**Kick-off: front ride height sensor**

The chassis controller needs to know how far each front wheel has risen or fallen, for damping and headlamp aim. We need a ride height sensor: a body on its own bracket, with a swinging lever and a link to the suspension arm. Volume is 300,000 a year.

- **Pick-up:** an 8 mm ball (DIN 71803) on the arm. It moves 55 mm with the wheel and strays up to 10 mm to either side along the lever's pivot. Pushing the link on by hand may take 100 N at most.
- **Mounting:** a 2 mm subframe wall with a keyhole (14 mm opening, 7 mm neck) and a 3 x 8 mm slot, centred 22 mm beside and 7.5 mm beyond the neck's seat. The line tightens one M6 nut to 10 N m from the sensor's side, with a spanner socket 16 mm across. Packaging has put the pivot about 72 mm out from the wall, leaning 7° to it.
- **Space:** body, lever and the joint at its end, with the link square to the pivot, no deeper than 50 mm along the pivot. The bracket is not counted.
- **Mass:** 160 g at most, complete.
- **Signal:** 5 V supply; 0.25 to 4.75 V out, in proportion to it; at least 50 mV per mm at the pick-up. No lost motion when the wheel reverses. If the link comes off, the controller must be able to tell.
- **Plug:** sealed three-way, USCAR 150-S-003-1-B01, 1.5 x 0.8 mm blades at 4.5 mm pitch.
- **Loads at the lever's end:** 25 N in any direction in service; 80 N in handling, against either end of its travel. Nothing may break or stay bent.
- **Environment:** beside the wheel, -40 to +95 °C, IP67, pressure washing, grit. Life is 50 million small strokes.
- **Cost:** €6 ex works at full volume.

Processes and suppliers are open.

---

**How long a lever**

The pick-up moves 27.5 mm each way. I give the signal 100° of lever swing, so 4.5 V over 100° is 45 mV per degree. With a 57 mm link, a lever under about 38 mm would leave that window. Over 52 mm, one millimetre turns it by less than 1.11° and the signal drops below 50 mV. I take 43 mm: the travel uses about 80°, and the least slope is 45 / 0.75 = 60 mV per mm.

The sideways stray of 10 mm leans the link by asin(10/57) = 10°. Plain pins would bind, so both ends are ball joints.

**Reading the angle without wear**

A potentiometer is cheap, but its wiper would rub through 50 million strokes in one small zone. I use a magnet on the rotor and a Hall angle chip on the axis. A 6 x 4 x 2.5 mm block magnet sits about 2.8 mm above the chip. Its rectangular pocket keeps its angle even if the press fit slackens.

A 1 mm plastic plate between them lets the field through and closes the electronics off from the rotor's room. If the shaft seal wears, the board still stays dry.

**Fitting it into 50 mm**

The rotor needs two bearings well apart, a seal and a return spring. Stacking the spring on the bearings would add its 13.9 mm coil to a depth of 44.2 mm, which makes 58 mm. So the spring goes round the bearing nose, and the lever's hub becomes a cup over both. The cup's skirt dips 1 mm into the housing's drum against spray and grit. A 10 x 14 x 3 lip seal does the real sealing.

The rotor runs directly in the moulded housing. Ball bearings would run with less play, but at €6 they are hard to justify. With 80 N at the ball, 26.6 mm above the foot's bearing and with 13.1 mm between bearings, the upper land carries 80 x 26.6 / 13.1 = 162 N. Over 10 x 3.1 mm that is 5 MPa, which acetal on PBT bears at these slow movements. The play is 0.22 mm on the diameter and 0.25 mm endways.

**One spring, two duties**

The spring always presses the lever one way. This takes up the play in both ball joints and sends an unlinked lever to its first stop. The stops are 120° apart, so that stop lies 10° outside the signal's window, and the chip is programmed to leave the 0.25 to 4.75 V band there.

Six coils of 1.5 mm stainless wire at 13 mm radius give about 1.7 N mm per degree. Wound up by 60° at rest, that is 100 N mm, and 300 N mm at the far stop. I estimate the seal's drag at 15 to 30 N mm.

**Stops that take a fitter's hand**

80 N at 43 mm is 3,440 N mm, plus 100 from the spring. Two lugs inside the cup share it at about 10 mm radius, about 175 N each, on two housing ribs 5 mm broad. The load goes from lever to housing and does not twist the rotor.

**Reaching out from the wall**

A bracket moulded in one with the housing would save a piece. But glass-filled PBT has about a twentieth of steel's stiffness, so it would need some 5.5 mm of thickness to match 2 mm of steel, and it would creep under the nut. I choose a pressed bracket of 2 mm S460MC. In S355, two edges that could reach about 400 MPa under 80 N would pass the yield by 45 MPa and take a slight set. At 3 mm it would add over 30 g and pass 160 g.

A 45° ramp and a second bend of 52° set the flange back. The spanner socket then passes nearly 4 mm behind the housing. Darts stiffen both bends.

The stud's head stands 7.5 mm off the flange. Hung in the 2 mm wall, that leaves 5.5 mm, exactly what the tab sticks out, so the tab slides over the wall, with nothing to spare, until it meets its slot. The nut then draws the ribbed stud through the flange until the head clamps. The ribs keep the stud from spinning, and a spacer gives them room.

The tab's bend has an inside radius of 2 mm. Starting level with the flange, it would meet the slot's edge about 0.7 mm before the flange lies flat. So a 45° step sets the tab's root 2 mm back from the wall, and the bend ends level with the wall's face.

**Making 300,000 a year**

- Housing, cover and closing plate are moulded in PBT-GF30, which takes up little water. The lids are in a laser-transparent grade and are welded on ribs, with no screws or gaskets. The housing is moulded round its three tinned brass terminals. This needs draft, slides for the shroud and fork grooves, and short bearing lands.
- The rotor is acetal, with a side core for the cross pin. Two lips are staked over the magnet.
- The lever is PA6-GF30, ribbed and hollow underneath, moulded round a headed and turned ball stud.
- The link is a 4 mm stainless rod with an acetal socket moulded on each end.
- The bracket comes from progressive and forming dies, then is e-coated. Its two main bends have inside radii of 3 mm.
- The ribbed stud is cold headed, its ribs and thread are rolled, and it is hardened. The spring is bent from wire, and the terminals are stamped.

Bought: magnet, seal, cross pin, 2.9 x 9.5 screw, washer, spacer and M6 lock nut.

**Building it up**

1. Press the magnet into the rotor and stake it.
2. Put the greased rotor in from the back and weld in the closing plate. The plate lands on a ledge that does not melt, which sets the end play.
3. Bond and solder the board; weld on the cover.
4. From the front, press in the seal and set the spring in.
5. Offer up the lever 60° before its first stop and 2.5 mm short of home. Its lugs pass 0.2 mm over the ribs while 2.2 mm of the spring's leg is held. Turn it past the stops, push it home and drive the cross pin.
6. Fit stud, washer, spacer and nut to the bracket, press the housing into the fork and drive the screw.
7. Snap on the link, then program the chip through the plug.

**Check against the brief**

- Travel 55 mm: met, about 80° of 100° used. Stray of 10 mm: met; the joints tilt 15° or more each way.
- Signal: slope met, at least 60 mV per mm; a chip whose output follows the supply has still to be specified. Lost link: to be tested; the rest position lies outside the window, and the chip's output there has to be proved. No lost motion: to be tested.
- Depth: met, 44.2 mm. Mass: met, 140 g.
- Pick-up ball: met, both sockets take 8 mm. Pivot: met, 72 mm out and leaning 45 + 52 - 90 = 7°. Nut access: met, the 16 mm socket clears the housing by nearly 4 mm. Plug: blades and pitch met; the hollow and keys are still to be checked against the USCAR drawing. Wall: slot met; the 2 x 7 mm tab has 0.5 mm of room on each side in its 3 x 8 mm slot, and its bend stays behind the wall's face. The stud's stand-off must be held and the tab shortened before release, as 7.5 - 2 - 5.5 = 0 mm leaves no room for tolerances while the bracket is hung. Tightening to 10 N m: to be tested, as the ribs alone keep the stud from spinning.
- 25 N in service: to be tested. I estimate a bracket peak near 235 MPa against a yield of 460. Over 50 million strokes fatigue at the cut edges governs, and has yet to be worked out from the real load range.
- 80 N in handling: to be tested, and the tightest point. If the housing does not stiffen the fork, two bracket edges could reach about 400 MPa, against a yield of 460. S460MC springs back more than S355 and bends less tightly, so the darts and the tab's stepped root have to be tried in it.
- Push-on force: estimated at 60 to 90 N; to be tested.
- Temperature, IP67, washing and life: to be tested. The seal is rated for -40 to 110 °C.
- €6: not costed. Plain bearings, welded lids, moulded-in inserts and a single housing screw serve it.

Trade-offs, some still open:

- The coil clears its guide ribs by only 0.27 mm at the far stop, so its diameter needs close control.
- A lever let go at the far stop snaps back hard. I estimate 100 MPa in its lugs, near the limit of conditioned polyamide, so samples need a snap-back test, also cold. Heat lowers that limit, so the lugs need more section or the stop a cushion. The housing's stop ribs, made broad to take the same blow, cool more slowly in the mould.
- The socket's barbs catch by only 0.2 mm a side, so the throat must be held closely.
- The cross pin lies a little near the end of its boss.
- The bite of the stud's ribs will scatter; washer and nut keep it captive.
- The ball joints have no boots. Grit may wear them out early, so this isn't settled: add boots, or prove the life without them.

design.py (build123d, millimetres) builds the pieces and their assembly, and ends with product, the parts list, where each made piece names the folder of its shop programs. Its other words: bodies: what moves as one, the first standing still; joins: how the copies of a body hold; joints: a tree, each at 0 in the pose drawn; holds_by: the pair that keeps a setting, or hand, or load; flexible: thin and springy; stops: copies that meet at the end of a range; springs: their two ends; order: each copy with the way it comes from, and how far; show: about six seconds of the product at work; stands: false if it is held, hung or bolted down; mounted: what a wall, door or bench holds; set: formed after fitting; part_of: the larger machine; carries: the load of its use; yearly: how many are made in a year; spec: the ratings, loads, sizes and flows of such a product; turn: leaves its place by turning.

FILE: design.py
"""Ride height sensor: a Hall angle sensor with a sprung lever and a ball link, on a pressed steel bracket."""
from math import atan, cos, degrees, pi, radians, sin, sqrt, tan

from build123d import *


# The sensor's heights run along the rotor's axis, from the middle plane of the shroud.
DRAFT, RIB_DRAFT = 1, 0.6
PLAY = 0.2  # of moulded pieces in their seats, on the diameter
BEARING_PLAY, END_PLAY = 0.22, 0.25  # of the greased rotor, on the diameter and along the axis
FORK_PLAY = 0.4  # between cut steel and moulding, away from the crush pads

# Bracket: plate, ramp and flange, bent along y
SHEET, BEND_R, RAMP_BEND, FLANGE_BEND = 2, 3, 45, 52
RAMP_X, RAMP_L = -58, 18
EDGE_LOW, EDGE_HIGH, EDGE_FORK, EAR_Y = -19, 31, -22, 33
YOKE_X, YOKE_Y = (-10, -3), -24.4  # the edge drops so far round the fork's root
NOTCH_R, NOTCHES = 1, ((-42.5, -20.5), (-43.6, 26.2))  # where the trimming punches meet
FLANGE_SHORT, FLANGE_DEEP = 11, 24
DART_Y, DART_PITCH, DART_SLOPE, DART_R, DART_BLEND = 6, 23, 36, 1, 0.5
RAMP_DART, FLANGE_DART = 2.8, 4  # depths under the corners
TAB_Y, TAB_OUT, TAB_W, TAB_R = -1.5, 5.5, 7, 2
TAB_BACK, TAB_STEP, TAB_ROOT = TAB_R, 3, 7  # the root steps back from the wall, so that its bend clears the slot's edge
STUD_Y, STUD_DOWN, STUD_HOLE = 20.5, 13, 6.1
RAMP = Pos(RAMP_X, 0, 0) * Rot(0, -RAMP_BEND, 0)  # these faces run along -x from their corners
FLANGE = RAMP * Pos(-RAMP_L, 0, 0) * Rot(0, -FLANGE_BEND, 0)
SENSOR_TURN = 38  # of fork and shroud, from the bends
FORK_TIP, FORK_LEFT, FORK_RIGHT, FORK_LEAD, FORK_LEAD_L = 20.3, -18.5, 17, 0.5, 2
LOBE_END = -28
SCREW_Y, SCREW_D, SCREW_L, SCREW_HOLE = -20, 2.9, 9.5, 3.1  # one screw in a close hole clamps the housing to the lobe

# Ribbed stud, M6
HEAD_D, HEAD_H, HEAD_EDGE, STAND_OFF = 13, 3, 0.8, 7.5
RIB_D, RIB_ROOT_D, RIB_COUNT = 6.4, 6, 18  # the crests bite into the flange's hole
RIB_L = STAND_OFF + SHEET
THREAD_D, STUD_L = 6, 30
WASHER_BORE, WASHER_D, WASHER_T = 6.6, 18, 1.6
SPACER_BORE, SPACER_D, SPACER_L = 7, 12, 8
NUT_AF, NUT_HEX, NUT_H, NUT_COLLAR = 10, 6, 8, (9.4, 8)  # ISO 7040

# Housing: the shroud points along y
DRUM_R, DRUM_FLATS, SHOULDER_R, SHOULDER = 18.7, 35, 18.3, 9
WELL_R, FLOOR = 15.8, 2.2
NOSE_R, NOSE_TOP, PLINTH_R, PLINTH_TOP = 8.3, 21.1, 10.4, 6.9
GUIDE_R, GUIDE_T, GUIDE_TOP = 11.3, 1.6, 17  # six ribs guide the spring
SWING, STOP_T, STOP_TOP = 120, 5, 20.8  # two of them are broad and tall, and stop the lever's two lugs, also when it snaps back
JOURNAL_D, JOURNAL_Z, FOOT_D, FOOT_H = 10, 15, 13, 3
GLAND_D, GLAND_H, GLAND_LEAD, SEAL_GRIP = 14, 3, 0.2, 0.25  # bore and journal suit a lip seal 10 x 14 x 3
GLAND_Z = NOSE_TOP - GLAND_H
PLATE_D, PLATE_Z, PLATE_T = 17, 0.8, 1  # 1 clear of the chip
WELD_W, WELD_H, WELD_MELT = 0.6, 0.4, 0.15  # a weld rib, and how much more of it melts away as its lid is set down
PLATE_FLAT = 8  # from the axis: it keeps the gate's scar off the bore
WELD_R, FLASH_TRAP = 7.6, 0.3  # the plate's rib stands in a groove with room at both sides
FOOT_Z = PLATE_Z + PLATE_T + END_PLAY / 2
NECK_R, NECK_END, BACK = 11.5, 19, -8.5  # the part that passes through the fork
BAY_WALL, COVER_RIM, COVER_T, COVER_RIB = 2, 1, 1.2, 2
GATE_Y, GATE_ROOM = 6, 4  # the scar of the cover's gate stands in a notch of the rim
SEAT, GROOVE, LIP_OUT, LIP_FROM, LIP_TO = -3, SHEET + 0.3, 2.5, -3, 12  # the fork lies in a groove at each side
LIP_TOP, LIP_T = SEAT - GROOVE, 2
SEAT_OUT = 16.5  # the ribs that the fork lies on stop just short of the drum's rim
CRUSH, CRUSH_L, CRUSH_RAMP = 0.05, 2.5, 0.8  # ramped pads stand so far into the steel, and leave the housing no play
SIDE_PADS, LIP_PADS = ((1.5, 0), (17, CRUSH)), (0, 9)  # the pair at the fork's stiff root is size for size
CREST_L, CREST_RAMP, CREST_OUT = 0.2, 0.5, 1.2  # the lips' pads are narrow crests, which give way to the sheet and spare the bay's wall
SCREW_BOSS_D, SCREW_BOSS_H, PILOT_D = 6.8, 8.2, 2.3
WING_SPAN, WING_T, WING_TIP, WING_Y = 32, 2, -2.5, FORK_TIP + FORK_PLAY
# Shroud: three blades 1.5 x 0.8, after USCAR 150-S-003-1-B01, whose own drawing rules the hollow and the keys
MOUTH, SHROUD_W, SHROUD_H, SHROUD_WALL = 44.5, 22, 12, 1.3
SHROUD_FLOOR = 18.8
COLLAR_W, COLLAR_H, COLLAR_L, LEAD_IN = 24, 14, 8.5, 2.5
RAIL_X, RAIL_T, RAIL_L, RAIL_TOP = 7.5, 1.2, 16, 9.8
POLE_X, POLE_T, POLE_TOP = (-10.5, 11.5), 1, 7.5  # keys that let only the right plug in
PAD_W, PAD_L, PAD_TOP, LEDGE_W, LEDGE_L, LEDGE_TOP = 8, 11, 8, 2, 5.5, 7.6
LATCH_W, LATCH_RAMP, LATCH_L, LATCH_TOP = 2.2, 6.5, 7.5, 10.2
DIMPLE_D, DIMPLE_DEEP = 1.4, 0.2

# Terminals, board and cover
BLADE_W, BLADE_T, BLADE_PITCH, BLADE_TIP = 1.5, 0.8, 4.5, 31
ANCHOR_W, ANCHOR_Y, ANCHOR_L, ANCHOR_HOLE = 3.2, 16, 3.6, 1.5
LEG_W, LEG_Y, LEG_R, LEG_END, POINT_L, POINT_W, POINT_T = 1.2, 11, 0.8, -4.6, 1, 0.8, 0.4
BOARD_TOP, BOARD_T, BOARD_GAP, LEG_HOLE = -2, 1, 0.2, 1.7
PEG_D, PEG_X, PEG_Y = 1.5, 6.5, 14.3
SOLDER_ROOM, SOLDER_H = 3.4, 0.6

# Lever: the arm points along x
CUP_R, CUP_FACE, CUP_WALL, CUP_GAP, SKIRT = 16.25, 24, 2, 0.5, 1.5
CUP_ROOF = CUP_FACE - CUP_WALL
BOSS_R, BOSS_TOP = 7.5, 27.5
PIN_D, PIN_L, PIN_WALL, PIN_Z, PIN_PAD_W, PIN_PAD_L = 1.5, 16, 0.2, 24.8, 4.5, 16.6
ARM_R, ARM_TOP, ARM_LOW, ARM_WALL = 43, 19.5, 13.5, 2
ARM_TIP_R, ARM_ROOT_W, ARM_FLARE_W, ARM_BLEND_X = 7.7, 17.4, 22, 21
LABEL_L, LABEL_W, LABEL_AT = 10, 3.4, (31, 5)
LUG_R, LUG_OUT, LUG_LOW, LUG_BLEND = 8.7, 11.7, 18.5, 0.8
REST = 270 - SWING / 2  # the arm's angle on the housing at its first stop

# Rotor
KEY_D, KEY_FLATS, CORE_D = 9.5, 6.6, 3.3
MAGNET_L, MAGNET_W, MAGNET_H, MAGNET_LIP = 6, 4, 2.5, 0.7  # a block, so that it can't turn in the rotor; 2.8 above the chip
MAGNET_Z = FOOT_Z + MAGNET_LIP
POCKET_L, POCKET_W, POCKET_R, RECESS_D = MAGNET_L + PLAY, MAGNET_W + PLAY, 0.5, 10
BEAD_R, BEAD_GRIP, BEAD_PITCH = 0.3, 0.1, 4  # the magnet is pressed to the pocket's floor between six crush beads
STAKE_L, STAKE_SPAN, STAKE_GAP, STAKE_T = 4.5, 6.2, 2.8, 0.5  # two lips along the pocket, staked hot over the magnet
CORE_Z = MAGNET_Z + MAGNET_H + 1.5
GATE_FLAT, KEY_LEAD = 0.3, 0.4

# Torsion spring: takes the play out of the linkage; its upper leg ends in the cup's face
WIRE, COIL_R, COILS, HOOK_R, PRELOAD = 1.5, 13, 6, 2.2, 60  # 100 to 300 N mm
SPRING_HOLE, SPRING_AT, SPRING_LOW, SPRING_HIGH = 1.8, -19, -2, 23.7
SLEEVE_W, SLEEVE_H, FUNNEL_D = 3.6, 3, 2.2  # keeps 2.2 of the upper leg while the lugs are wound over the stops
COIL_LOW, COIL_HIGH = FLOOR + HOOK_R, CUP_ROOF - SLEEVE_H - HOOK_R
COIL_PITCH = (COIL_HIGH - COIL_LOW) / COILS
HOOK_TURN = degrees(atan(HOOK_R / COIL_R))
HOOK_RADIUS = sqrt(COIL_R**2 + HOOK_R**2)
PERCH_TURNS, PERCH_L = (45, 150, 255), 3  # three pads seat each end coil, so far from its leg
PERCHES = [(turn, HOOK_R + COIL_PITCH * turn / 360 - WIRE / 2 - 0.05) for turn in PERCH_TURNS]

# Ball stud and link; both sockets take the 8 mm ball of DIN 71803
BALL_D, BALL_NECK, BALL_UP, NECK_FILLET = 8, 3.6, 10.5, 2
HEX_AF, HEX_H, CONE_D = 9, 1.5, 8.5
TAIL_D, TAIL_L, TAIL_GROOVE, TAIL_WALL = 6, ARM_TOP - ARM_LOW, 5, 3.5  # moulded into the arm's solid tip
LINK_L, ROD_D, WAIST_D, WAIST_X = 57, 4, 3.4, 8
WAIST_L = 1.9  # as wide as a groove can be rolled
ROD_L, GRIP_L, GRIP_X = 44, 1.5, 15.5  # a groove and a knurl (drawn plain) hold each end in its socket
SOCKET_R, SOCKET_DEEP, SHANK_D, SHANK_FLATS, SHANK_L = 5.7, 4.5, 9, 7.8, 16
SEAT_D = BALL_D + 0.1  # a greased running fit; the torsion spring takes up its play
THROAT_D, BARB_W, BARB_LAND = 7.6, 2.5, 0.4  # two barbs: the ring goes oval over the ball, with a push of 60 to 90 N
SOCKET_MOUTH = 8.6  # wider than the ball, so that the ring strips off its pin unstretched
SOCKET_TWIST = 165  # between the sockets' mouths
LINK_TURN, LINK_DROOP, LINK_ROLL = 175, 8, -15

HEIGHT = round(ARM_TIP_R - ARM_R * sin(radians(SENSOR_TURN + REST)), 1) - 0.3  # of the rotor's axis
UP = (Align.CENTER, Align.CENTER, Align.MIN)


def on_fork(x, y):
    """A point of the fork, in the bracket's axes."""
    p = Vector(x, y).rotate(Axis.Z, SENSOR_TURN)
    return p.X, p.Y


def rounded_outline(corners):
    """A face through corners (u, v, radius)."""
    with BuildSketch() as outline:
        Polygon(*[c[:2] for c in corners], align=None)
        for u, v, r in corners:
            if r:
                fillet(outline.vertices().sort_by_distance((u, v, 0))[0], r)
    return outline.sketch


def bracket_form(depth):
    """All that lies behind the bracket's front face (depth 0) or its back face (depth SHEET)."""
    corners = [RAMP * Rot(0, RAMP_BEND / 2, 0), FLANGE * Rot(0, FLANGE_BEND / 2, 0)]
    side = [(corner * Pos(0, 0, -depth / cos(radians(bend / 2)))).position for corner, bend in zip(corners, (RAMP_BEND, FLANGE_BEND))]
    end, slope = (FLANGE * Pos(-2 * FLANGE_DEEP, 0, -depth)).position, radians(DART_SLOPE)
    darts = [(corners[0], DART_Y - DART_PITCH / 2, RAMP_DART), (corners[0], DART_Y + DART_PITCH / 2, RAMP_DART), (corners[1], DART_Y, FLANGE_DART)]
    with BuildPart() as form:
        with BuildSketch(Plane.XZ):
            add(rounded_outline([(50, -depth, 0), *[(p.X, p.Z, BEND_R + SHEET - depth) for p in side], (end.X, end.Z, 0), (50, end.Z, 0)]))
        extrude(amount=60, both=True)
        for corner, y, deep in darts:
            root = DART_R - deep - (DART_R + depth) / cos(slope)
            half = (1 - root) / tan(slope)
            with BuildSketch(Plane(corner * Plane.YZ.location)):
                add(rounded_outline([(y, root, DART_R + depth), (y + half, 1, 0), (y - half, 1, 0)]))
            extrude(amount=20, both=True, mode=Mode.SUBTRACT)
        fillet([e for e in form.edges() if e.geom_type == GeomType.ELLIPSE or e.geom_type == GeomType.LINE and 0.1 < abs((e % 0).Y) < 0.99], DART_BLEND + SHEET - depth)
    return form.part


def plate_outline():
    """The bracket seen along the rotor's axis, with its fork."""
    slot, s, c = NECK_R + FORK_PLAY / 2, sin(radians(SENSOR_TURN)), cos(radians(SENSOR_TURN))
    with BuildSketch() as plate:
        add(rounded_outline([
            (-90, EDGE_LOW, 0), (-49, EDGE_LOW, 30), (-27, EDGE_FORK, 60), (YOKE_X[0], EDGE_FORK, 10), (YOKE_X[1], YOKE_Y, 10),
            (*on_fork((YOKE_Y - LOBE_END * c) / s, LOBE_END), 3), (*on_fork(6, LOBE_END), 4), (*on_fork(FORK_RIGHT, -14), 8), (*on_fork(FORK_RIGHT, FORK_TIP), 1.5),
            (*on_fork(FORK_LEFT, FORK_TIP), 1.2), (*on_fork(FORK_LEFT, (EDGE_HIGH - FORK_LEFT * s) / c), 19), (-90, EDGE_HIGH, 0)]))
        with Locations((RAMP_X - 15, EDGE_HIGH)):
            Rectangle(30, 2 * (EAR_Y - EDGE_HIGH))
        with Locations(Rot(0, 0, SENSOR_TURN)):
            Circle(slot, mode=Mode.SUBTRACT)
            side = [(slot, 0), (slot, FORK_TIP - FORK_LEAD_L), (slot + FORK_LEAD, FORK_TIP)]
            Polygon(*side, *[(-x, y) for x, y in reversed(side)], align=None, mode=Mode.SUBTRACT)
        with Locations(*NOTCHES):
            Circle(NOTCH_R, mode=Mode.SUBTRACT)
        with Locations(on_fork(0, SCREW_Y)):
            Circle(SCREW_HOLE / 2, mode=Mode.SUBTRACT)
    return plate.sketch


def flange_outline():
    # The flange's ear round the stud and its far edge
    return rounded_outline([(90, -30, 0), (90, EDGE_HIGH, 0), (-3, EDGE_HIGH, 2), (-7, EAR_Y, 4), (-FLANGE_DEEP, EAR_Y, 8),
                            (-FLANGE_DEEP, TAB_ROOT, 0), (-FLANGE_SHORT, TAB_ROOT, 2), (-FLANGE_SHORT, -30, 0)])


def bracket_tab():
    """The tab that keeps the bracket from turning on the subframe."""
    near, far, miter = TAB_Y + SHEET / 2, TAB_Y - SHEET / 2, SHEET * tan(radians(45 / 2))
    with BuildPart() as tab:
        with BuildSketch(Plane(FLANGE * Plane.YZ.offset(-FLANGE_DEEP).location)):
            add(rounded_outline([
                (TAB_ROOT, 0, 0), (TAB_STEP + TAB_BACK, 0, TAB_R + SHEET), (TAB_STEP, -TAB_BACK, TAB_R), (near, -TAB_BACK, TAB_R), (near, TAB_OUT, 0),
                (far, TAB_OUT, 0), (far, -TAB_BACK - SHEET, TAB_R + SHEET), (TAB_STEP + miter, -TAB_BACK - SHEET, TAB_R + SHEET),
                (TAB_STEP + TAB_BACK + miter, -SHEET, TAB_R), (TAB_ROOT, -SHEET, 0)]))
        extrude(amount=TAB_W)
    return tab.part


def make_bracket():
    with BuildPart() as bracket:
        add(bracket_form(0))
        add(bracket_form(SHEET), mode=Mode.SUBTRACT)
        extrude(plate_outline(), amount=70, both=True, mode=Mode.INTERSECT)
        extrude(FLANGE * flange_outline(), amount=110, both=True, mode=Mode.INTERSECT)
        add(bracket_tab())
        with Locations(FLANGE * Pos(-STUD_DOWN, STUD_Y)):
            Hole(STUD_HOLE / 2, SHEET)
    return bracket.part


def rib_corners():
    """The ribbed stud's section."""
    return [((RIB_ROOT_D if k % 2 else RIB_D) / 2 * cos(k * pi / RIB_COUNT), (RIB_ROOT_D if k % 2 else RIB_D) / 2 * sin(k * pi / RIB_COUNT)) for k in range(2 * RIB_COUNT)]


def make_ribbed_stud():
    """Its head hangs in a keyhole of the subframe; the nut draws it tight, and the ribs keep it from spinning."""
    with BuildPart() as stud:
        Cylinder(HEAD_D / 2, HEAD_H, align=UP)
        fillet(stud.edges().filter_by(GeomType.CIRCLE), HEAD_EDGE)
        with BuildSketch():
            Polygon(*rib_corners(), align=None)
        extrude(amount=-RIB_L)
        with BuildSketch(Plane.XY.offset(-RIB_L)):
            Circle(THREAD_D / 2)
        extrude(amount=RIB_L - STUD_L)
        chamfer(stud.edges().sort_by(Axis.Z)[0], 0.6)
    return stud.part


def terminal_outline(leg_end):
    """A terminal in the flat, from the end of its leg to the tip of its blade."""
    low, high = ANCHOR_Y - ANCHOR_L / 2, ANCHOR_Y + ANCHOR_L / 2
    side = [(POINT_W / 2, leg_end), (LEG_W / 2, leg_end + POINT_L), (LEG_W / 2, low), (ANCHOR_W / 2, low), (ANCHOR_W / 2, high),
            (BLADE_W / 2, high), (BLADE_W / 2, BLADE_TIP - POINT_L), (POINT_W / 2, BLADE_TIP)]
    return side + [(-x, y) for x, y in reversed(side)]


def make_terminal():
    t = BLADE_T / 2
    with BuildPart() as terminal:
        with BuildSketch(Plane.YZ):
            add(rounded_outline([(BLADE_TIP, POINT_T / 2, 0), (BLADE_TIP - POINT_L, t, 0), (LEG_Y - t, t, LEG_R + BLADE_T), (LEG_Y - t, LEG_END, 0),
                                 (LEG_Y + t, LEG_END, 0), (LEG_Y + t, -t, LEG_R), (BLADE_TIP - POINT_L, -t, 0), (BLADE_TIP, -POINT_T / 2, 0)]))
        extrude(amount=ANCHOR_W, both=True)
        with BuildSketch():
            Polygon(*terminal_outline(0), align=None)
            with Locations((0, ANCHOR_Y)):
                Circle(ANCHOR_HOLE / 2, mode=Mode.SUBTRACT)
        extrude(amount=-LEG_END, both=True, mode=Mode.INTERSECT)
        chamfer(terminal.edges().filter_by(Axis.Y).group_by(Axis.Z)[0], (LEG_W - POINT_W) / 2)
    return terminal.part


TERMINAL_PLACES = [Pos(k * BLADE_PITCH, 0, 0) for k in (-1, 0, 1)]


def neck_outline(inset):
    """The housing's back part, drawn in by inset."""
    r, end = NECK_R - inset, NECK_END - inset
    with BuildSketch() as neck:
        with BuildLine():
            Polyline((r, 0), (r, end), (-r, end), (-r, 0))
            ThreePointArc((-r, 0), (0, -r), (r, 0))
        make_face()
        fillet(neck.vertices().group_by(Axis.Y)[-1], 4 - inset)
    return neck.sketch


def across_shroud(y):
    return Plane.XZ.offset(-y)


def journal_r(z):
    """The rotor's radius at that height; its bore has the same draft."""
    return JOURNAL_D / 2 + (GLAND_Z - z) * tan(radians(RIB_DRAFT))


def crush_pad(y, low, high, long=CRUSH_L, ramp=CRUSH_RAMP):
    """Corners (along the fork, height) of a pad with a ramp at each end."""
    top, base = long / 2, long / 2 + ramp
    return [(y - base, low), (y + base, low), (y + top, high), (y - top, high)]

def housing_body():
    """The housing before the terminals take their room."""
    slope, ledge = tan(radians(DRAFT)), PLATE_Z + PLATE_T
    chamber, trap = ledge + FOOT_H + END_PLAY, WELD_R - WELD_W / 2 - FLASH_TRAP
    with BuildPart() as housing:
        # Drum
        with BuildSketch(Plane.XZ):
            add(rounded_outline([(0, 0, 0), (DRUM_R, 0, 0), (SHOULDER_R, SHOULDER, 0.4), (0, SHOULDER, 0)]))
        revolve(axis=Axis.Z)
        with BuildSketch():
            Rectangle(DRUM_FLATS, 3 * DRUM_R)
        extrude(amount=SHOULDER + 1, taper=DRAFT, mode=Mode.INTERSECT)
        # Shroud, with its collar, plug rails, keys and latch
        with BuildSketch(across_shroud(MOUTH)):
            SlotOverall(SHROUD_W, SHROUD_H)
        extrude(amount=MOUTH - NECK_R)
        with BuildSketch(across_shroud(MOUTH)):
            SlotOverall(COLLAR_W, COLLAR_H)
        extrude(amount=COLLAR_L)
        ribs = [((-RAIL_X, RAIL_X), RAIL_T, RAIL_L, RAIL_TOP), (POLE_X, POLE_T, COLLAR_L, POLE_TOP),
                ((LEDGE_W / 2 - RAIL_X, RAIL_X - LEDGE_W / 2), LEDGE_W, LEDGE_L, LEDGE_TOP), ((0,), PAD_W, PAD_L, PAD_TOP)]
        for places, wide, long, top in ribs:
            with BuildSketch():
                with Locations(*[(x, MOUTH - long / 2) for x in places]):
                    Rectangle(wide, long)
            extrude(amount=top, taper=RIB_DRAFT)
        with BuildSketch(Plane.YZ):
            Polygon((MOUTH - 0.2, PAD_TOP), (MOUTH - LATCH_RAMP, LATCH_TOP), (MOUTH - LATCH_L, LATCH_TOP), (MOUTH - LATCH_L, PAD_TOP), align=None)
        extrude(amount=LATCH_W / 2, both=True)
        with Locations(*[(side * PAD_W / 3, MOUTH - LATCH_L / 2, PAD_TOP) for side in (-1, 1)]):
            Hole(DIMPLE_D / 2, DIMPLE_DEEP)
        # Wings just beyond the fork's tips
        with BuildSketch(across_shroud(WING_Y)):
            Polygon((0, 0), (NECK_R, 0), (WING_SPAN / 2, WING_TIP), (WING_SPAN / 2, LIP_TOP), (0, LIP_TOP), align=None)
            mirror(about=Plane.YZ)
        extrude(amount=-WING_T)
        # Neck, ribs, lips and pads that take the fork between them, and the screw's boss
        with BuildSketch():
            add(neck_outline(0))
        extrude(amount=BACK)
        with BuildSketch():
            Rectangle(2 * NECK_R, WING_Y, align=(Align.CENTER, Align.MIN))
        extrude(amount=LIP_TOP)
        with BuildSketch():
            with Locations(*[(0, y) for y in (LIP_FROM + 1, (LIP_FROM + LIP_TO) / 2, LIP_TO - 1)]):
                Rectangle(2 * SEAT_OUT, GUIDE_T)
            Circle(SHOULDER_R, mode=Mode.INTERSECT)
        extrude(amount=SEAT)
        with BuildSketch(Plane.XY.offset(LIP_TOP)):
            with Locations((0, (LIP_FROM + LIP_TO) / 2)):
                RectangleRounded(2 * (NECK_R + LIP_OUT), LIP_TO - LIP_FROM, 1.5)
        extrude(amount=-LIP_T)
        with BuildSketch():
            for y, crush in SIDE_PADS:
                Polygon(*[(x, along) for along, x in crush_pad(y, NECK_R - 0.1, NECK_R + FORK_PLAY / 2 + crush)[::-1]], align=None)
            mirror(about=Plane.YZ)
        extrude(amount=LIP_TOP)
        with BuildSketch(Plane.YZ):
            for y in LIP_PADS:
                Polygon(*crush_pad(y, LIP_TOP, SEAT - SHEET + CRUSH, CREST_L, CREST_RAMP), align=None)
        extrude(amount=NECK_R + CREST_OUT, both=True)
        with BuildSketch():
            with Locations((0, SCREW_Y)):
                Circle(SCREW_BOSS_D / 2)
        extrude(amount=SEAT)
        with BuildSketch():
            with Locations((0, SCREW_Y)):
                Circle(SCREW_BOSS_D / 2)
        extrude(amount=SEAT + SCREW_BOSS_H, taper=DRAFT)
        with Locations(Pos(0, SCREW_Y, SEAT) * Rot(180, 0, 0)):
            CounterSinkHole(PILOT_D / 2, SCREW_D / 2, SCREW_BOSS_H)
        # Well for the spring, nose, guide ribs and stops
        with BuildSketch(Plane.XZ):
            add(rounded_outline([(0, FLOOR, 0), (WELL_R - (SHOULDER - FLOOR) * slope, FLOOR, 0.8), (WELL_R, SHOULDER, 0), (0, SHOULDER, 0)]))
        revolve(axis=Axis.Z, mode=Mode.SUBTRACT)
        with BuildSketch(Plane.XZ):
            add(rounded_outline([(0, FLOOR, 0), (PLINTH_R, FLOOR, 0), (PLINTH_R - 0.2, PLINTH_TOP - 1.5, 1), (NOSE_R + 0.3, PLINTH_TOP + 1, 2), (NOSE_R, NOSE_TOP, 0), (0, NOSE_TOP, 0)]))
        revolve(axis=Axis.Z)
        for angle, thick, top in ((0, STOP_T, STOP_TOP), (60, GUIDE_T, GUIDE_TOP), (120, GUIDE_T, GUIDE_TOP)):
            with BuildSketch(Plane.XY.offset(FLOOR)):
                Rectangle(2 * GUIDE_R, thick + 2 * (LUG_LOW - FLOOR) * tan(radians(RIB_DRAFT)), rotation=angle)
                Circle(GUIDE_R, mode=Mode.INTERSECT)
            extrude(amount=top - FLOOR, taper=RIB_DRAFT)
        with Locations(Rot(0, 0, REST + SPRING_AT - 2 * HOOK_TURN) * Pos(HOOK_RADIUS, 0, FLOOR)):
            Hole(SPRING_HOLE / 2, FLOOR)
        for turn, high in PERCHES:
            with Locations(Rot(0, 0, REST + SPRING_AT - HOOK_TURN + turn) * Pos(COIL_R, 0, FLOOR)):
                Box(PERCH_L, GUIDE_T, high, align=UP)
        # Bore: the closing plate's weld groove and, inside it, its stop ledge; two bearing lands; the seal's seat
        with BuildSketch(Plane.XZ):
            Polygon((0, BOARD_TOP), (PLATE_D / 2 + 0.2, BOARD_TOP), (PLATE_D / 2, PLATE_Z), (PLATE_D / 2, ledge + WELD_H), (trap, ledge + WELD_H), (trap, ledge),
                    (FOOT_D / 2, ledge), (FOOT_D / 2, chamber), (JOURNAL_D / 2 + 0.5, chamber), (JOURNAL_D / 2 + 0.3, JOURNAL_Z - 0.5),
                    *[(journal_r(z) + BEARING_PLAY / 2, z) for z in (JOURNAL_Z, GLAND_Z)], (GLAND_D / 2, GLAND_Z), (GLAND_D / 2, NOSE_TOP - 3 * GLAND_LEAD),
                    (GLAND_D / 2 + GLAND_LEAD, NOSE_TOP), (0, NOSE_TOP), align=None)
        revolve(axis=Axis.Z, mode=Mode.SUBTRACT)
        # Bay for the board, with its pegs, room for the solder round the legs and the cover's rebate
        with BuildSketch(Plane.XY.offset(BACK)):
            add(neck_outline(BAY_WALL - 0.1))
        extrude(amount=BOARD_TOP - BACK, taper=DRAFT, mode=Mode.SUBTRACT)
        with BuildSketch(Plane.XY.offset(BACK)):
            add(neck_outline(COVER_RIM))
        extrude(amount=COVER_T + WELD_H, mode=Mode.SUBTRACT)
        with Locations((NECK_R, GATE_Y, BACK)):
            Box(2 * BAY_WALL, GATE_ROOM, COVER_T, align=UP, mode=Mode.SUBTRACT)
        with BuildSketch(Plane.XY.offset(BOARD_TOP)):
            RectangleRounded(2 * BLADE_PITCH + SOLDER_ROOM, LEG_Y + SOLDER_ROOM / 2, 1, align=(Align.CENTER, Align.MIN))
        extrude(amount=SOLDER_H, mode=Mode.SUBTRACT)
        with Locations((PEG_X, PEG_Y, BOARD_TOP - 2 * BOARD_T), (-PEG_X, PEG_Y, BOARD_TOP - 2 * BOARD_T)):
            Cylinder(PEG_D / 2, 2 * BOARD_T, align=UP)
        add(plug_room(), mode=Mode.SUBTRACT)
    return housing.part


def plug_room():
    """The shroud's hollow, with a lead-in for the plug's seal."""
    with BuildPart() as room:
        for y, wall in ((SHROUD_FLOOR, SHROUD_WALL + 0.2), (MOUTH - LEAD_IN, SHROUD_WALL - 0.1), (MOUTH, 0.1)):
            with BuildSketch(across_shroud(y)):
                SlotOverall(SHROUD_W - 2 * wall, SHROUD_H - 2 * wall)
        loft(ruled=True)
    return room.part


def make_housing():
    with BuildPart() as housing:
        add(housing_body())
        with Locations(*TERMINAL_PLACES):
            add(make_terminal(), mode=Mode.SUBTRACT)
    return housing.part


def rotor_key():
    """Three flats and a round side: the lever fits one way only."""
    with BuildPart() as key:
        with BuildSketch(Plane.XY.offset(CUP_ROOF)):
            Circle(KEY_D / 2)
            with Locations((KEY_FLATS / 2, 0)):
                Rectangle(KEY_D, KEY_FLATS, align=(Align.MAX, Align.CENTER), mode=Mode.INTERSECT)
        extrude(amount=BOSS_TOP - CUP_ROOF, taper=RIB_DRAFT)
    return key.part


def rotor_body():
    """The rotor without the lips of the magnet's pocket."""
    foot, shoulder, beads = (FOOT_D - BEARING_PLAY) / 2, FOOT_Z + FOOT_H, 2 * (BEAD_R - BEAD_GRIP)
    with BuildPart() as rotor:
        with BuildSketch(Plane.XZ):  # foot and journal
            Polygon((0, MAGNET_Z), (RECESS_D / 2, MAGNET_Z), (RECESS_D / 2 + 0.2, FOOT_Z), (foot, FOOT_Z), (foot, shoulder),
                    *[(journal_r(z), z) for z in (shoulder, NOSE_TOP)], (KEY_D / 2, CUP_ROOF), (0, CUP_ROOF), align=None)
        revolve(axis=Axis.Z)
        with BuildSketch(Plane.XY.offset(MAGNET_Z)):  # the magnet's pocket
            RectangleRounded(POCKET_L, POCKET_W, POCKET_R)
            with Locations(*GridLocations(BEAD_PITCH, MAGNET_W + beads, 2, 2).local_locations, *GridLocations(MAGNET_L + beads, 0, 2, 1).local_locations):
                Circle(BEAD_R, mode=Mode.SUBTRACT)
        extrude(amount=MAGNET_H, mode=Mode.SUBTRACT)
        with Locations((foot, 0, FOOT_Z)):  # a flat keeps the gate's scar off the bearing
            Box(2 * GATE_FLAT, FOOT_D, FOOT_H, align=UP, mode=Mode.SUBTRACT)
        add(rotor_key())
        with Locations((0, 0, CORE_Z)):
            Cone(CORE_D / 2 - 0.25, CORE_D / 2, BOSS_TOP - CORE_Z, align=UP, mode=Mode.SUBTRACT)
        with Locations(Plane.XZ * Pos(0, PIN_Z)):
            Hole(PIN_D / 2)
    return rotor.part


def make_rotor(gap=STAKE_GAP, high=STAKE_T):
    with BuildPart() as rotor:
        add(rotor_body())
        with BuildSketch(Plane.XY.offset(MAGNET_Z)):
            Rectangle(STAKE_L, STAKE_SPAN)
            Rectangle(STAKE_L, gap, mode=Mode.SUBTRACT)
        extrude(amount=-high)
    return rotor.part


def make_closing_plate():
    # Parts the rotor's room from the board. Its rib melts until its face lies on the ledge, which sets the rotor's end play
    with BuildPart() as plate:
        Cylinder((PLATE_D - PLAY) / 2, PLATE_T, align=UP)
        split(bisect_by=Plane.YZ.offset(PLATE_FLAT), keep=Keep.BOTTOM)
        with BuildSketch(Plane.XY.offset(PLATE_T)):
            Circle(WELD_R + WELD_W / 2)
            Circle(WELD_R - WELD_W / 2, mode=Mode.SUBTRACT)
        extrude(amount=WELD_H + WELD_MELT)
    return plate.part


def make_board():
    # Carries the Hall angle chip on the rotor's axis
    with BuildPart() as board:
        with BuildSketch():
            add(neck_outline(BAY_WALL + BOARD_GAP))
            with Locations((PEG_X, PEG_Y), (-PEG_X, PEG_Y)):
                Circle((PEG_D + PLAY) / 2, mode=Mode.SUBTRACT)
            with Locations(*[place * Pos(0, LEG_Y) for place in TERMINAL_PLACES]):
                Circle(LEG_HOLE / 2, mode=Mode.SUBTRACT)
        extrude(amount=BOARD_T)
    return board.part


def make_cover():
    # The outer rib is welded to the rebate; the inner one leads it in and keeps the melt from the board
    with BuildPart() as cover:
        extrude(neck_outline(COVER_RIM + PLAY / 2), amount=COVER_T, dir=(0, 0, 1))
        with BuildSketch(Plane.XY.offset(COVER_T)):
            add(neck_outline(BAY_WALL + BOARD_GAP))
            add(neck_outline(BAY_WALL + BOARD_GAP + 1), mode=Mode.SUBTRACT)
        extrude(amount=COVER_RIB)
        with BuildSketch(Plane.XY.offset(COVER_T)):
            add(neck_outline(COVER_RIM + PLAY))
            add(neck_outline(COVER_RIM + PLAY + WELD_W), mode=Mode.SUBTRACT)
        extrude(amount=WELD_H + WELD_MELT)
    return cover.part


def arm_outline(inset):
    """The lever's arm from above, drawn in by inset."""
    root, tip, flare = ARM_ROOT_W / 2 - inset, ARM_TIP_R - inset, (ARM_BLEND_X / 2, ARM_FLARE_W / 2 - inset)
    with BuildSketch() as arm:
        with BuildLine():
            side = Line((ARM_R, tip), (ARM_BLEND_X, root))
            TangentArc(side @ 1, flare, tangent=side % 1)
            mirror(about=Plane.XZ)
            Line(flare, (flare[0], -flare[1]))
            TangentArc((ARM_R, tip), (ARM_R, -tip), tangent=-(side % 0))
        make_face()
    return arm.sketch


def lever_body():
    """The lever before the ball stud takes its room."""
    slope, rim, inside = tan(radians(DRAFT)), SHOULDER + CUP_GAP, CUP_R - CUP_WALL
    widest = CUP_R + (CUP_FACE - ARM_LOW) * slope
    with BuildPart() as lever:
        # Arm, blended up into the cup and hollow behind
        with BuildSketch(Plane.XY.offset(ARM_LOW)):
            add(arm_outline(0))
        extrude(amount=CUP_FACE - ARM_LOW, taper=DRAFT)
        with BuildSketch(Plane.XZ):
            with BuildLine():
                top = Polyline((ARM_BLEND_X / 2, CUP_FACE), (2 * ARM_R, CUP_FACE), (2 * ARM_R, ARM_TOP), (ARM_BLEND_X, ARM_TOP))
                RadiusArc(top @ 1, top @ 0, ARM_BLEND_X)
            make_face()
        extrude(amount=ARM_ROOT_W, both=True, mode=Mode.SUBTRACT)
        with BuildSketch(Plane.XY.offset(ARM_LOW)):  # pockets and ribs
            add(arm_outline(ARM_WALL))
            Circle(widest, mode=Mode.SUBTRACT)
            with Locations((ARM_R, 0)):
                Rectangle(TAIL_D + 2 * TAIL_WALL, ARM_ROOT_W, mode=Mode.SUBTRACT)
            Rectangle(2 * ARM_R, 1.4, mode=Mode.SUBTRACT)
        extrude(amount=ARM_TOP - ARM_LOW - ARM_WALL, taper=DRAFT, mode=Mode.SUBTRACT)
        with Locations((*LABEL_AT, ARM_TOP)):
            Box(LABEL_L, LABEL_W, 2 * DIMPLE_DEEP, mode=Mode.SUBTRACT)
        # Cup, whose skirt dips into the drum, and boss
        with BuildSketch(Plane.XZ):
            add(rounded_outline([(0, rim - SKIRT, 0), (WELL_R - 0.45, rim - SKIRT, 0), (WELL_R - 0.35, rim, 0), (widest - 0.1, rim, 0), (widest, ARM_LOW, 0),
                                 (CUP_R, CUP_FACE, 0.4), (BOSS_R + 0.1, CUP_FACE, 0.3), (BOSS_R, BOSS_TOP, 0.3), (0, BOSS_TOP, 0)]))
        revolve(axis=Axis.Z)
        with Locations((0, 0, rim - SKIRT)):
            Cone(inside + 0.25, inside, CUP_ROOF - rim + SKIRT, align=UP, mode=Mode.SUBTRACT)
        with BuildSketch(Plane.XY.offset(CUP_FACE)):
            RectangleRounded(PIN_PAD_W, PIN_PAD_L, 0.5)
        extrude(amount=BOSS_TOP - CUP_FACE - 0.5)
        with BuildSketch(-Plane.XY.offset(CUP_ROOF)):  # stop lugs
            Circle(LUG_OUT)
            Circle(LUG_R, mode=Mode.SUBTRACT)
            apex, half = STOP_T / 2 / sin(radians(90 - SWING / 2)), CUP_R * tan(radians(90 - SWING / 2))
            Polygon((apex, 0), (apex + CUP_R, -half), (apex + CUP_R, half), align=None, mode=Mode.INTERSECT)
            mirror(about=Plane.YZ)
        extrude(amount=CUP_ROOF - LUG_LOW, taper=RIB_DRAFT)
        fillet(lever.edges(Select.LAST).group_by(Axis.Z)[-1], LUG_BLEND)
        add(rotor_key(), mode=Mode.SUBTRACT)
        chamfer([e for e in lever.edges() if (e.center() - Vector(0, 0, CUP_ROOF)).length < KEY_D / 2 + 0.1 and abs(e.center().Z - CUP_ROOF) < 0.01], KEY_LEAD)
        with Locations(Plane.XZ * Pos(0, PIN_Z)):
            Hole(PIN_D / 2)
        # Sleeve with a funnel for the spring's leg, and the pads for its end coil
        leg = Rot(0, 0, SPRING_AT) * Pos(HOOK_RADIUS, 0)
        pads = [(Rot(0, 0, SPRING_AT - HOOK_TURN - turn) * Pos(COIL_R, 0), PERCH_L, GUIDE_T, SLEEVE_H + high) for turn, high in PERCHES]
        for place, long, wide, high in [(leg, SLEEVE_W, SLEEVE_W, SLEEVE_H), *pads]:
            with BuildSketch(Plane.XY.offset(CUP_ROOF)):
                with Locations(place):
                    Rectangle(long, wide)
            extrude(amount=-high, taper=RIB_DRAFT)
        with Locations(leg * Pos(0, 0, CUP_ROOF - SLEEVE_H) * Rot(180, 0, 0)):
            Hole(SPRING_HOLE / 2, SLEEVE_H + CUP_WALL)
            Cone(SPRING_HOLE / 2, FUNNEL_D / 2, WIRE / 2, align=(Align.CENTER, Align.CENTER, Align.MAX), mode=Mode.SUBTRACT)
        with Locations((BOSS_R - 1.3, 0, BOSS_TOP)):
            Hole(DIMPLE_D / 2, 2 * DIMPLE_DEEP)
    return lever.part


BALL_STUD_PLACE = Pos(ARM_R, 0, ARM_TOP)


def make_lever():
    with BuildPart() as lever:
        add(lever_body())
        with Locations(BALL_STUD_PLACE):
            add(make_ball_stud(), mode=Mode.SUBTRACT)
    return lever.part


def ball_profile():
    """Ball and neck as the lathe leaves them: radius along x, height along y."""
    with BuildSketch() as ball:
        with Locations((0, BALL_UP)):
            Circle(BALL_D / 2)
        add(rounded_outline([(0, HEX_H, 0), (CONE_D / 2, HEX_H, 0), (BALL_NECK / 2, HEX_H + 1.8, NECK_FILLET), (BALL_NECK / 2, BALL_UP, 0), (0, BALL_UP, 0)]))
        split(bisect_by=Plane.YZ)
        fillet(ball.vertices().sort_by_distance((BALL_NECK / 2, BALL_UP - BALL_D / 2, 0))[0], NECK_FILLET)
    return ball.sketch


def make_ball_stud():
    with BuildPart() as stud:
        with BuildSketch():
            RegularPolygon(HEX_AF / 2, 6, major_radius=False)
        extrude(amount=HEX_H)
        with BuildSketch(Plane.XZ):
            add(ball_profile())
            Rectangle(TAIL_D / 2, TAIL_L, align=(Align.MIN, Align.MAX))  # grooved tail
            with Locations((TAIL_GROOVE / 2, -TAIL_L / 2)):
                Rectangle(1, GRIP_L, align=(Align.MIN, Align.CENTER), mode=Mode.SUBTRACT)
        revolve(axis=Axis.Z)
    return stud.part


def make_link_rod():
    with BuildPart() as rod:
        with BuildSketch(Plane.XZ):
            Rectangle(ROD_D / 2, ROD_L, align=(Align.MIN, Align.CENTER))
            chamfer(vertices().group_by(Axis.X)[-1], 0.3)
            for at, long in ((WAIST_X, WAIST_L), (GRIP_X, GRIP_L)):
                with Locations((WAIST_D / 2, at), (WAIST_D / 2, -at)):
                    Rectangle(1, long, align=(Align.MIN, Align.CENTER), mode=Mode.SUBTRACT)
        revolve(axis=Axis.Z)
    return rod.part


ROD_PLACE = Pos(LINK_L / 2, 0, 0) * Rot(0, 90, 0)

def socket_body():
    """A socket about its ball's centre, open to -z, before the rod takes its room."""
    throat = sqrt(SEAT_D**2 - THROAT_D**2) / 2
    with BuildPart() as socket:
        with BuildSketch(Plane.YZ):
            Circle(SHANK_D / 2)
            Rectangle(SHANK_D + 1, SHANK_FLATS, mode=Mode.INTERSECT)
            fillet([v for v in vertices() if abs(v.Y) > 1], 2)
        extrude(amount=SHANK_L)
        with BuildSketch(Plane.YZ):  # gate pad
            Circle(1.5)
        extrude(amount=-SOCKET_R - 0.2)
        with BuildSketch(Plane.XZ):
            Circle(SOCKET_R)
            Rectangle(SOCKET_R, SOCKET_R, align=Align.MIN, mode=Mode.INTERSECT)
            add(rounded_outline([(0, 0, 0), (0, -SOCKET_DEEP, 0), (SOCKET_R - 0.1, -SOCKET_DEEP, 0.3), (SOCKET_R, 0, 0)]))
        revolve(axis=Axis.Z)
        with BuildSketch(Plane.XZ):  # seat, throat and lead-in
            with BuildLine():
                Polyline((0, SEAT_D / 2), (0, -SOCKET_DEEP), (SOCKET_MOUTH / 2 + 0.1, -SOCKET_DEEP), (THROAT_D / 2, -throat - BARB_LAND), (THROAT_D / 2, -throat))
                ThreePointArc((THROAT_D / 2, -throat), (SEAT_D / 2, 0), (0, SEAT_D / 2))
            make_face()
        revolve(axis=Axis.Z, mode=Mode.SUBTRACT)
        with BuildPart(mode=Mode.SUBTRACT):  # the throat is relieved but for two barbs, across the rod
            with BuildSketch(Plane.XZ):
                Polygon((0, 0), (0, -SOCKET_DEEP), (SOCKET_MOUTH / 2, -SOCKET_DEEP), (SOCKET_MOUTH / 2 - 0.05, -throat), (BALL_D / 2, 0), align=None)
            revolve(axis=Axis.Z)
            Box(BARB_W, 2 * SOCKET_R, 2 * SOCKET_R, mode=Mode.SUBTRACT)
    return socket.part


def make_socket():
    with BuildPart() as socket:
        add(socket_body())
        with Locations(ROD_PLACE):
            add(make_link_rod(), mode=Mode.SUBTRACT)
    return socket.part


def make_spring():
    """Right-handed, so that its coils close as the lever leaves its stop."""
    with BuildPart() as spring:
        with BuildLine() as path:
            coil = Helix(COIL_PITCH, COIL_HIGH - COIL_LOW, COIL_R, center=(0, 0, COIL_LOW))
            for end, side, tip in ((0, -1, SPRING_LOW), (1, 1, SPRING_HIGH)):
                lead = coil % end
                hook = TangentArc(coil @ end, coil @ end + Vector(0, 1 - lead.Z, lead.Y) * side * HOOK_R, tangent=lead * side)
                Line(hook @ 1, (COIL_R, (hook @ 1).Y, tip))
        wire = path.wire()
        with BuildSketch(Plane(wire @ 0, z_dir=wire % 0)):
            Circle(WIRE / 2)
        sweep(path=wire)
    return spring.part


def make_magnet():
    with BuildPart() as magnet:
        Box(MAGNET_L, MAGNET_W, MAGNET_H, align=UP)
        chamfer(magnet.edges(), 0.2)
    return magnet.part


def make_seal():
    """Its dust lip and its sealing lip, with grease between them, are drawn free."""
    lip, rim = JOURNAL_D / 2 - SEAL_GRIP, GLAND_D / 2
    with BuildPart() as seal:
        with BuildSketch(Plane.XZ):
            Polygon((rim, 0), (rim, GLAND_H), (lip + 0.7, GLAND_H), (lip, 2.8), (lip, 2.5), (lip + 0.7, 2.2), (lip + 0.6, 1.5), (lip, 0.7),
                    (lip + 0.5, 0.3), (lip + 1.1, 1.5), (lip + 1.1, 2.2), (rim - 0.6, 2.2), (rim - 0.6, 0), align=None)
        revolve(axis=Axis.Z)
    return seal.part


def make_ring(bore, outside, thick):
    with BuildPart() as ring:
        Cylinder(outside / 2, thick, align=UP)
        Hole(bore / 2)
    return ring.part


def make_cross_pin():
    # Its coils are drawn as one wall
    with BuildPart() as pin:
        Cylinder(PIN_D / 2, PIN_L)
        chamfer(pin.edges().filter_by(GeomType.CIRCLE), 0.3, PIN_WALL / 2)
        Hole(PIN_D / 2 - PIN_WALL)
    return pin.part


def make_nut():
    with BuildPart() as nut:
        with BuildSketch():
            RegularPolygon(NUT_AF / 2, 6, major_radius=False)
        extrude(amount=NUT_HEX)
        with Locations((0, 0, NUT_HEX)):
            Cone(NUT_COLLAR[0] / 2, NUT_COLLAR[1] / 2, NUT_H - NUT_HEX, align=UP)
        Hole(THREAD_D / 2)
    return nut.part


def make_screw():
    with BuildPart() as screw:
        with BuildSketch(Plane.XZ):
            add(rounded_outline([(0, -SCREW_L, 0), (0.3, -SCREW_L, 0), (SCREW_D / 2, 2.3 - SCREW_L, 0), (SCREW_D / 2, 0, 0), (2.75, 0, 0), (2.75, 2.4, 1.2), (0, 2.4, 0)]))
        revolve(axis=Axis.Z)
    return screw.part


AXIS = Pos(0, 0, HEIGHT) * Rot(90, 0, 0)
BRACKET = AXIS * Pos(0, 0, SEAT)
STUD = BRACKET * FLANGE * Pos(-STUD_DOWN, STUD_Y, 0) * Rot(180, 0, 0)
SENSOR = AXIS * Rot(0, 0, SENSOR_TURN)
LEVER = SENSOR * Rot(0, 0, REST)
BALL = (LEVER * BALL_STUD_PLACE * Pos(0, 0, BALL_UP)).position
LINK = Pos(BALL) * Rot(90, 0, 0) * Rot(0, 0, LINK_TURN) * Rot(0, LINK_DROOP, 0) * Rot(LINK_ROLL, 0, 0)
SPRING = LEVER * Rot(0, 0, SPRING_AT - HOOK_TURN)

if __name__ == "__main__":
    terminal, socket = make_terminal(), make_socket()
    assembly = Compound(children=[
        BRACKET * make_bracket(),  # Bracket-1
        STUD * Pos(0, 0, -STAND_OFF) * Rot(180, 0, 0) * make_ribbed_stud(),  # Ribbed stud-1
        STUD * Pos(0, 0, SHEET) * make_ring(WASHER_BORE, WASHER_D, WASHER_T),  # Washer-1
        STUD * Pos(0, 0, SHEET + WASHER_T) * make_ring(SPACER_BORE, SPACER_D, SPACER_L),  # Spacer-1
        STUD * Pos(0, 0, SHEET + WASHER_T + SPACER_L) * make_nut(),  # Lock nut-1
        SENSOR * make_housing(),  # Housing-1
        SENSOR * Pos(0, SCREW_Y, SEAT - SHEET) * Rot(180, 0, 0) * make_screw(),  # Screw-1
        *[SENSOR * place * terminal for place in TERMINAL_PLACES],  # Terminal
        SENSOR * Pos(0, 0, PLATE_Z) * make_closing_plate(),  # Closing plate-1
        SENSOR * Pos(0, 0, BOARD_TOP - BOARD_T) * make_board(),  # Board-1
        SENSOR * Pos(0, 0, BACK) * make_cover(),  # Cover-1
        SENSOR * Pos(0, 0, GLAND_Z) * make_seal(),  # Shaft seal-1
        SPRING * make_spring(),  # Torsion spring-1
        LEVER * make_rotor(),  # Rotor-1
        LEVER * Pos(0, 0, MAGNET_Z) * make_magnet(),  # Magnet-1
        LEVER * make_lever(),  # Lever-1
        LEVER * Pos(0, 0, PIN_Z) * Rot(90, 0, 0) * make_cross_pin(),  # Cross pin-1
        LEVER * BALL_STUD_PLACE * make_ball_stud(),  # Ball stud-1
        LINK * ROD_PLACE * make_link_rod(),  # Link rod-1
        LINK * socket,  # Socket-1
        LINK * Pos(LINK_L, 0, 0) * Rot(SOCKET_TWIST, 0, 0) * Rot(0, 0, 180) * socket,  # Socket-2
    ])


def way(place, x, y, z):
    """A direction of that frame, in the product's axes."""
    return (place * Pos(x, y, z)).position - place.position


FRONT, REAR = way(SENSOR, 0, 0, 1), way(SENSOR, 0, 0, -1)
ACROSS = SENSOR_TURN + 180 - LINK_TURN

product = {
    "name": "Ride height sensor",
    "yearly": 300000,
    "pieces": {
        "Bracket": {"folder": "bracket", "material": "structural steel S460MC", "finish": "gloss black paint"},  # strip, e-coated
        "Ribbed stud": {"folder": "ribbed_stud", "material": "bolt steel 23MnB4", "finish": "zinc steel", "threads": [{"male": True, "d": THREAD_D, "pitch": 1, "from": [0, 0, -RIB_L - 1], "to": [0, 0, -STUD_L]}]},
        "Washer": {"bought": "large washer ISO 7093-2 M6, 6.6 x 18 x 1.6, zinc steel", "material": "mild steel S235", "finish": "zinc steel", "grams": 2.8},
        "Spacer": {"bought": "steel spacer sleeve 7 x 12 x 8, zinc plated", "material": "mild steel S235", "finish": "zinc steel", "grams": 4.7},
        "Lock nut": {"bought": "nylon-insert lock nut ISO 7040 M6, class 10, zinc flake", "material": "bolt steel 23MnB4", "finish": "zinc steel", "grams": 3.1,
                     "threads": [{"male": False, "d": THREAD_D, "pitch": 1, "from": [0, 0, 0], "to": [0, 0, NUT_H]}]},
        "Screw": {"bought": "TAPPING 2.9x9.5", "finish": "zinc steel"},
        "Housing": {"folder": "housing", "material": "PBT-GF30", "finish": "#26262a plastic"},
        "Terminal": {"folder": "terminal", "material": "brass C260", "finish": "tin"},
        "Closing plate": {"folder": "closing_plate", "material": "PBT-GF30", "finish": "#26262a plastic"},
        "Board": {"folder": "board", "material": "FR4", "finish": "green plastic"},
        "Cover": {"folder": "cover", "material": "PBT-GF30", "finish": "#26262a plastic"},
        "Shaft seal": {"bought": "rotary shaft seal 10 x 14 x 3, springless, with dust lip, greased, NBR for -40 to 110 C", "material": "rubber NBR", "finish": "black rubber", "grams": 0.4},
        "Torsion spring": {"folder": "torsion_spring", "material": "stainless spring steel 301", "finish": "#b89a50 stainless steel"},
        "Rotor": {"folder": "rotor", "material": "acetal (POM)", "finish": "#dde3ea plastic", "set": True},
        "Magnet": {"bought": "block magnet 6 x 4 x 2.5, NdFeB 35SH, nickel plated, magnetised across its width", "material": "neodymium", "finish": "nickel", "grams": 0.45},
        "Lever": {"folder": "lever", "material": "PA6-GF30", "finish": "#26262a plastic"},
        "Cross pin": {"bought": "coiled spring pin ISO 8751 1.5 x 16, light duty, stainless", "material": "stainless spring steel 301", "finish": "stainless steel", "grams": 0.1, "flexible": True},
        "Ball stud": {"folder": "ball_stud", "material": "cold-heading steel C10C", "finish": "zinc steel"},
        "Link rod": {"folder": "link_rod", "material": "stainless steel 304", "finish": "polished stainless steel"},
        "Socket": {"folder": "socket", "material": "acetal (POM)", "finish": "#2e2e30 plastic"},
    },
    "bodies": {"frame": ["Bracket-1"], "lever": ["Rotor-1", "Magnet-1", "Lever-1", "Cross pin-1", "Ball stud-1"], "link": ["Link rod-1", "Socket-1", "Socket-2"]},
    "joins": [
        ["Ribbed stud-1", "Bracket-1", "press"],  # as delivered; on the car the nut draws it through until its head clamps the subframe
        ["Housing-1", "Bracket-1", "press"],  # on its crush pads
        *[["Housing-1", f"Terminal-{k}", "overmould"] for k in (1, 2, 3)],
        *[["Board-1", f"Terminal-{k}", "solder"] for k in (1, 2, 3)],
        ["Board-1", "Housing-1", "glue"],  # epoxy, on its seat
        *[[lid, "Housing-1", "weld"] for lid in ("Closing plate-1", "Cover-1")],  # by laser, all round, through a black grade that lets the beam pass
        ["Magnet-1", "Rotor-1", "press"],
        ["Rotor-1", "Magnet-1", "stake"],
        ["Shaft seal-1", "Housing-1", "press"],
        ["Cross pin-1", "Rotor-1", "press"],
        ["Cross pin-1", "Lever-1", "press"],
        ["Lever-1", "Ball stud-1", "overmould"],
        ["Socket-1", "Link rod-1", "overmould"],
        ["Socket-2", "Link rod-1", "overmould"],
        ["Socket-1", "Ball stud-1", "snap"],
    ],
    "joints": [
        {"name": "swing", "type": "hinge", "on": "frame", "moves": "lever", "at": (SENSOR * Pos(0, 0, JOURNAL_Z)).position, "axis": FRONT, "range": [0, SWING]},
        {"name": "ball", "type": "ball", "on": "lever", "moves": "link", "at": BALL, "axis": FRONT, "range": {"tilt": [-13, 18], "lean": [-5, 30], "turn": [-78, 224]},
         "holds_by": "load"},  # the suspension arm holds and moves the link's far socket
    ],
    "stops": [{"joint": "swing", "at": at, "between": ["Lever-1", "Housing-1"]} for at in (0, SWING)],
    "springs": [{"copy": "Torsion spring-1", "from": ["frame", (SPRING * Pos(COIL_R, -HOOK_R, SPRING_LOW)).position], "to": ["lever", (SPRING * Pos(COIL_R, HOOK_R, SPRING_HIGH)).position]}],
    "order": [  # lever, sockets and housing are moulded round their inserts, not slid on
        {"group": "rotor", "steps": [{"put": ["Rotor-1"]}, {"put": ["Magnet-1"], "from": REAR, "travel": 10}]},
        {"group": "lever", "steps": [{"put": ["Ball stud-1"]}, {"put": ["Lever-1"], "from": REAR, "travel": 20}]},
        {"group": "link", "steps": [{"put": ["Link rod-1"]}, {"put": ["Socket-1"], "from": way(LINK, -1, 0, 0), "travel": 15}, {"put": ["Socket-2"], "from": way(LINK, 1, 0, 0), "travel": 15}]},
        {"group": "sensor", "steps": [
            {"put": ["Terminal-1", "Terminal-2", "Terminal-3"]},
            {"put": ["Housing-1"], "from": way(SENSOR, 0, -1, 0), "travel": 40},
            {"put": ["@rotor"], "from": REAR, "travel": 40},
            {"put": ["Closing plate-1"], "from": REAR, "travel": 15},
            {"put": ["Board-1"], "from": REAR, "travel": 15},
            {"put": ["Cover-1"], "from": REAR, "travel": 15},
            {"put": ["Shaft seal-1"], "from": FRONT, "travel": 15},
            {"put": ["Torsion spring-1"], "from": FRONT, "travel": 30},
            {"put": ["@lever"], "from": FRONT, "travel": 25},  # 2.5 short of home it has the spring's leg, and is turned by the preload over the stops
            {"put": ["Cross pin-1"], "from": way(LEVER, 0, 1, 0), "travel": 26}]},
        {"put": ["Bracket-1"]},
        {"put": ["Ribbed stud-1"], "from": way(STUD, 0, 0, -1), "travel": 30},
        {"put": ["Washer-1"], "from": way(STUD, 0, 0, 1), "travel": 22},
        {"put": ["Spacer-1"], "from": way(STUD, 0, 0, 1), "travel": 20},
        {"put": ["Lock nut-1"], "from": way(STUD, 0, 0, 1), "travel": 15},
        {"put": ["@sensor"], "from": way(SENSOR, 0, 1, 0), "travel": 50},
        {"put": ["Screw-1"], "from": REAR, "travel": 15},
        {"put": ["@link"], "from": FRONT, "travel": 15},  # greased, with the arm's tip on an anvil
    ],
    "show": [
        {"move": {"swing": SWING / 2, "ball.turn": ACROSS - SWING / 2}, "seconds": 1.5},
        {"move": {"swing": 110, "ball.turn": ACROSS - 110}, "seconds": 1.2},
        {"move": {"swing": 10, "ball.turn": ACROSS - 10}, "seconds": 1.8},
        {"move": {"swing": 0, "ball.turn": 0}, "seconds": 1.2},
    ],
    "carries": [{"on": ["Ball stud-1"], "newtons": 30, "way": REAR}],
    "spec": {
        "volts": 5, "watts": 0.06, "ip": 67, "grams": 140, "mates": [["Ribbed stud-1", "M6"]],
        "loads": [{"joint": "swing", "newtons": 100}],
    },
    "stands": False,
    "mounted": ["Bracket-1"],
    "part_of": "car suspension",
}
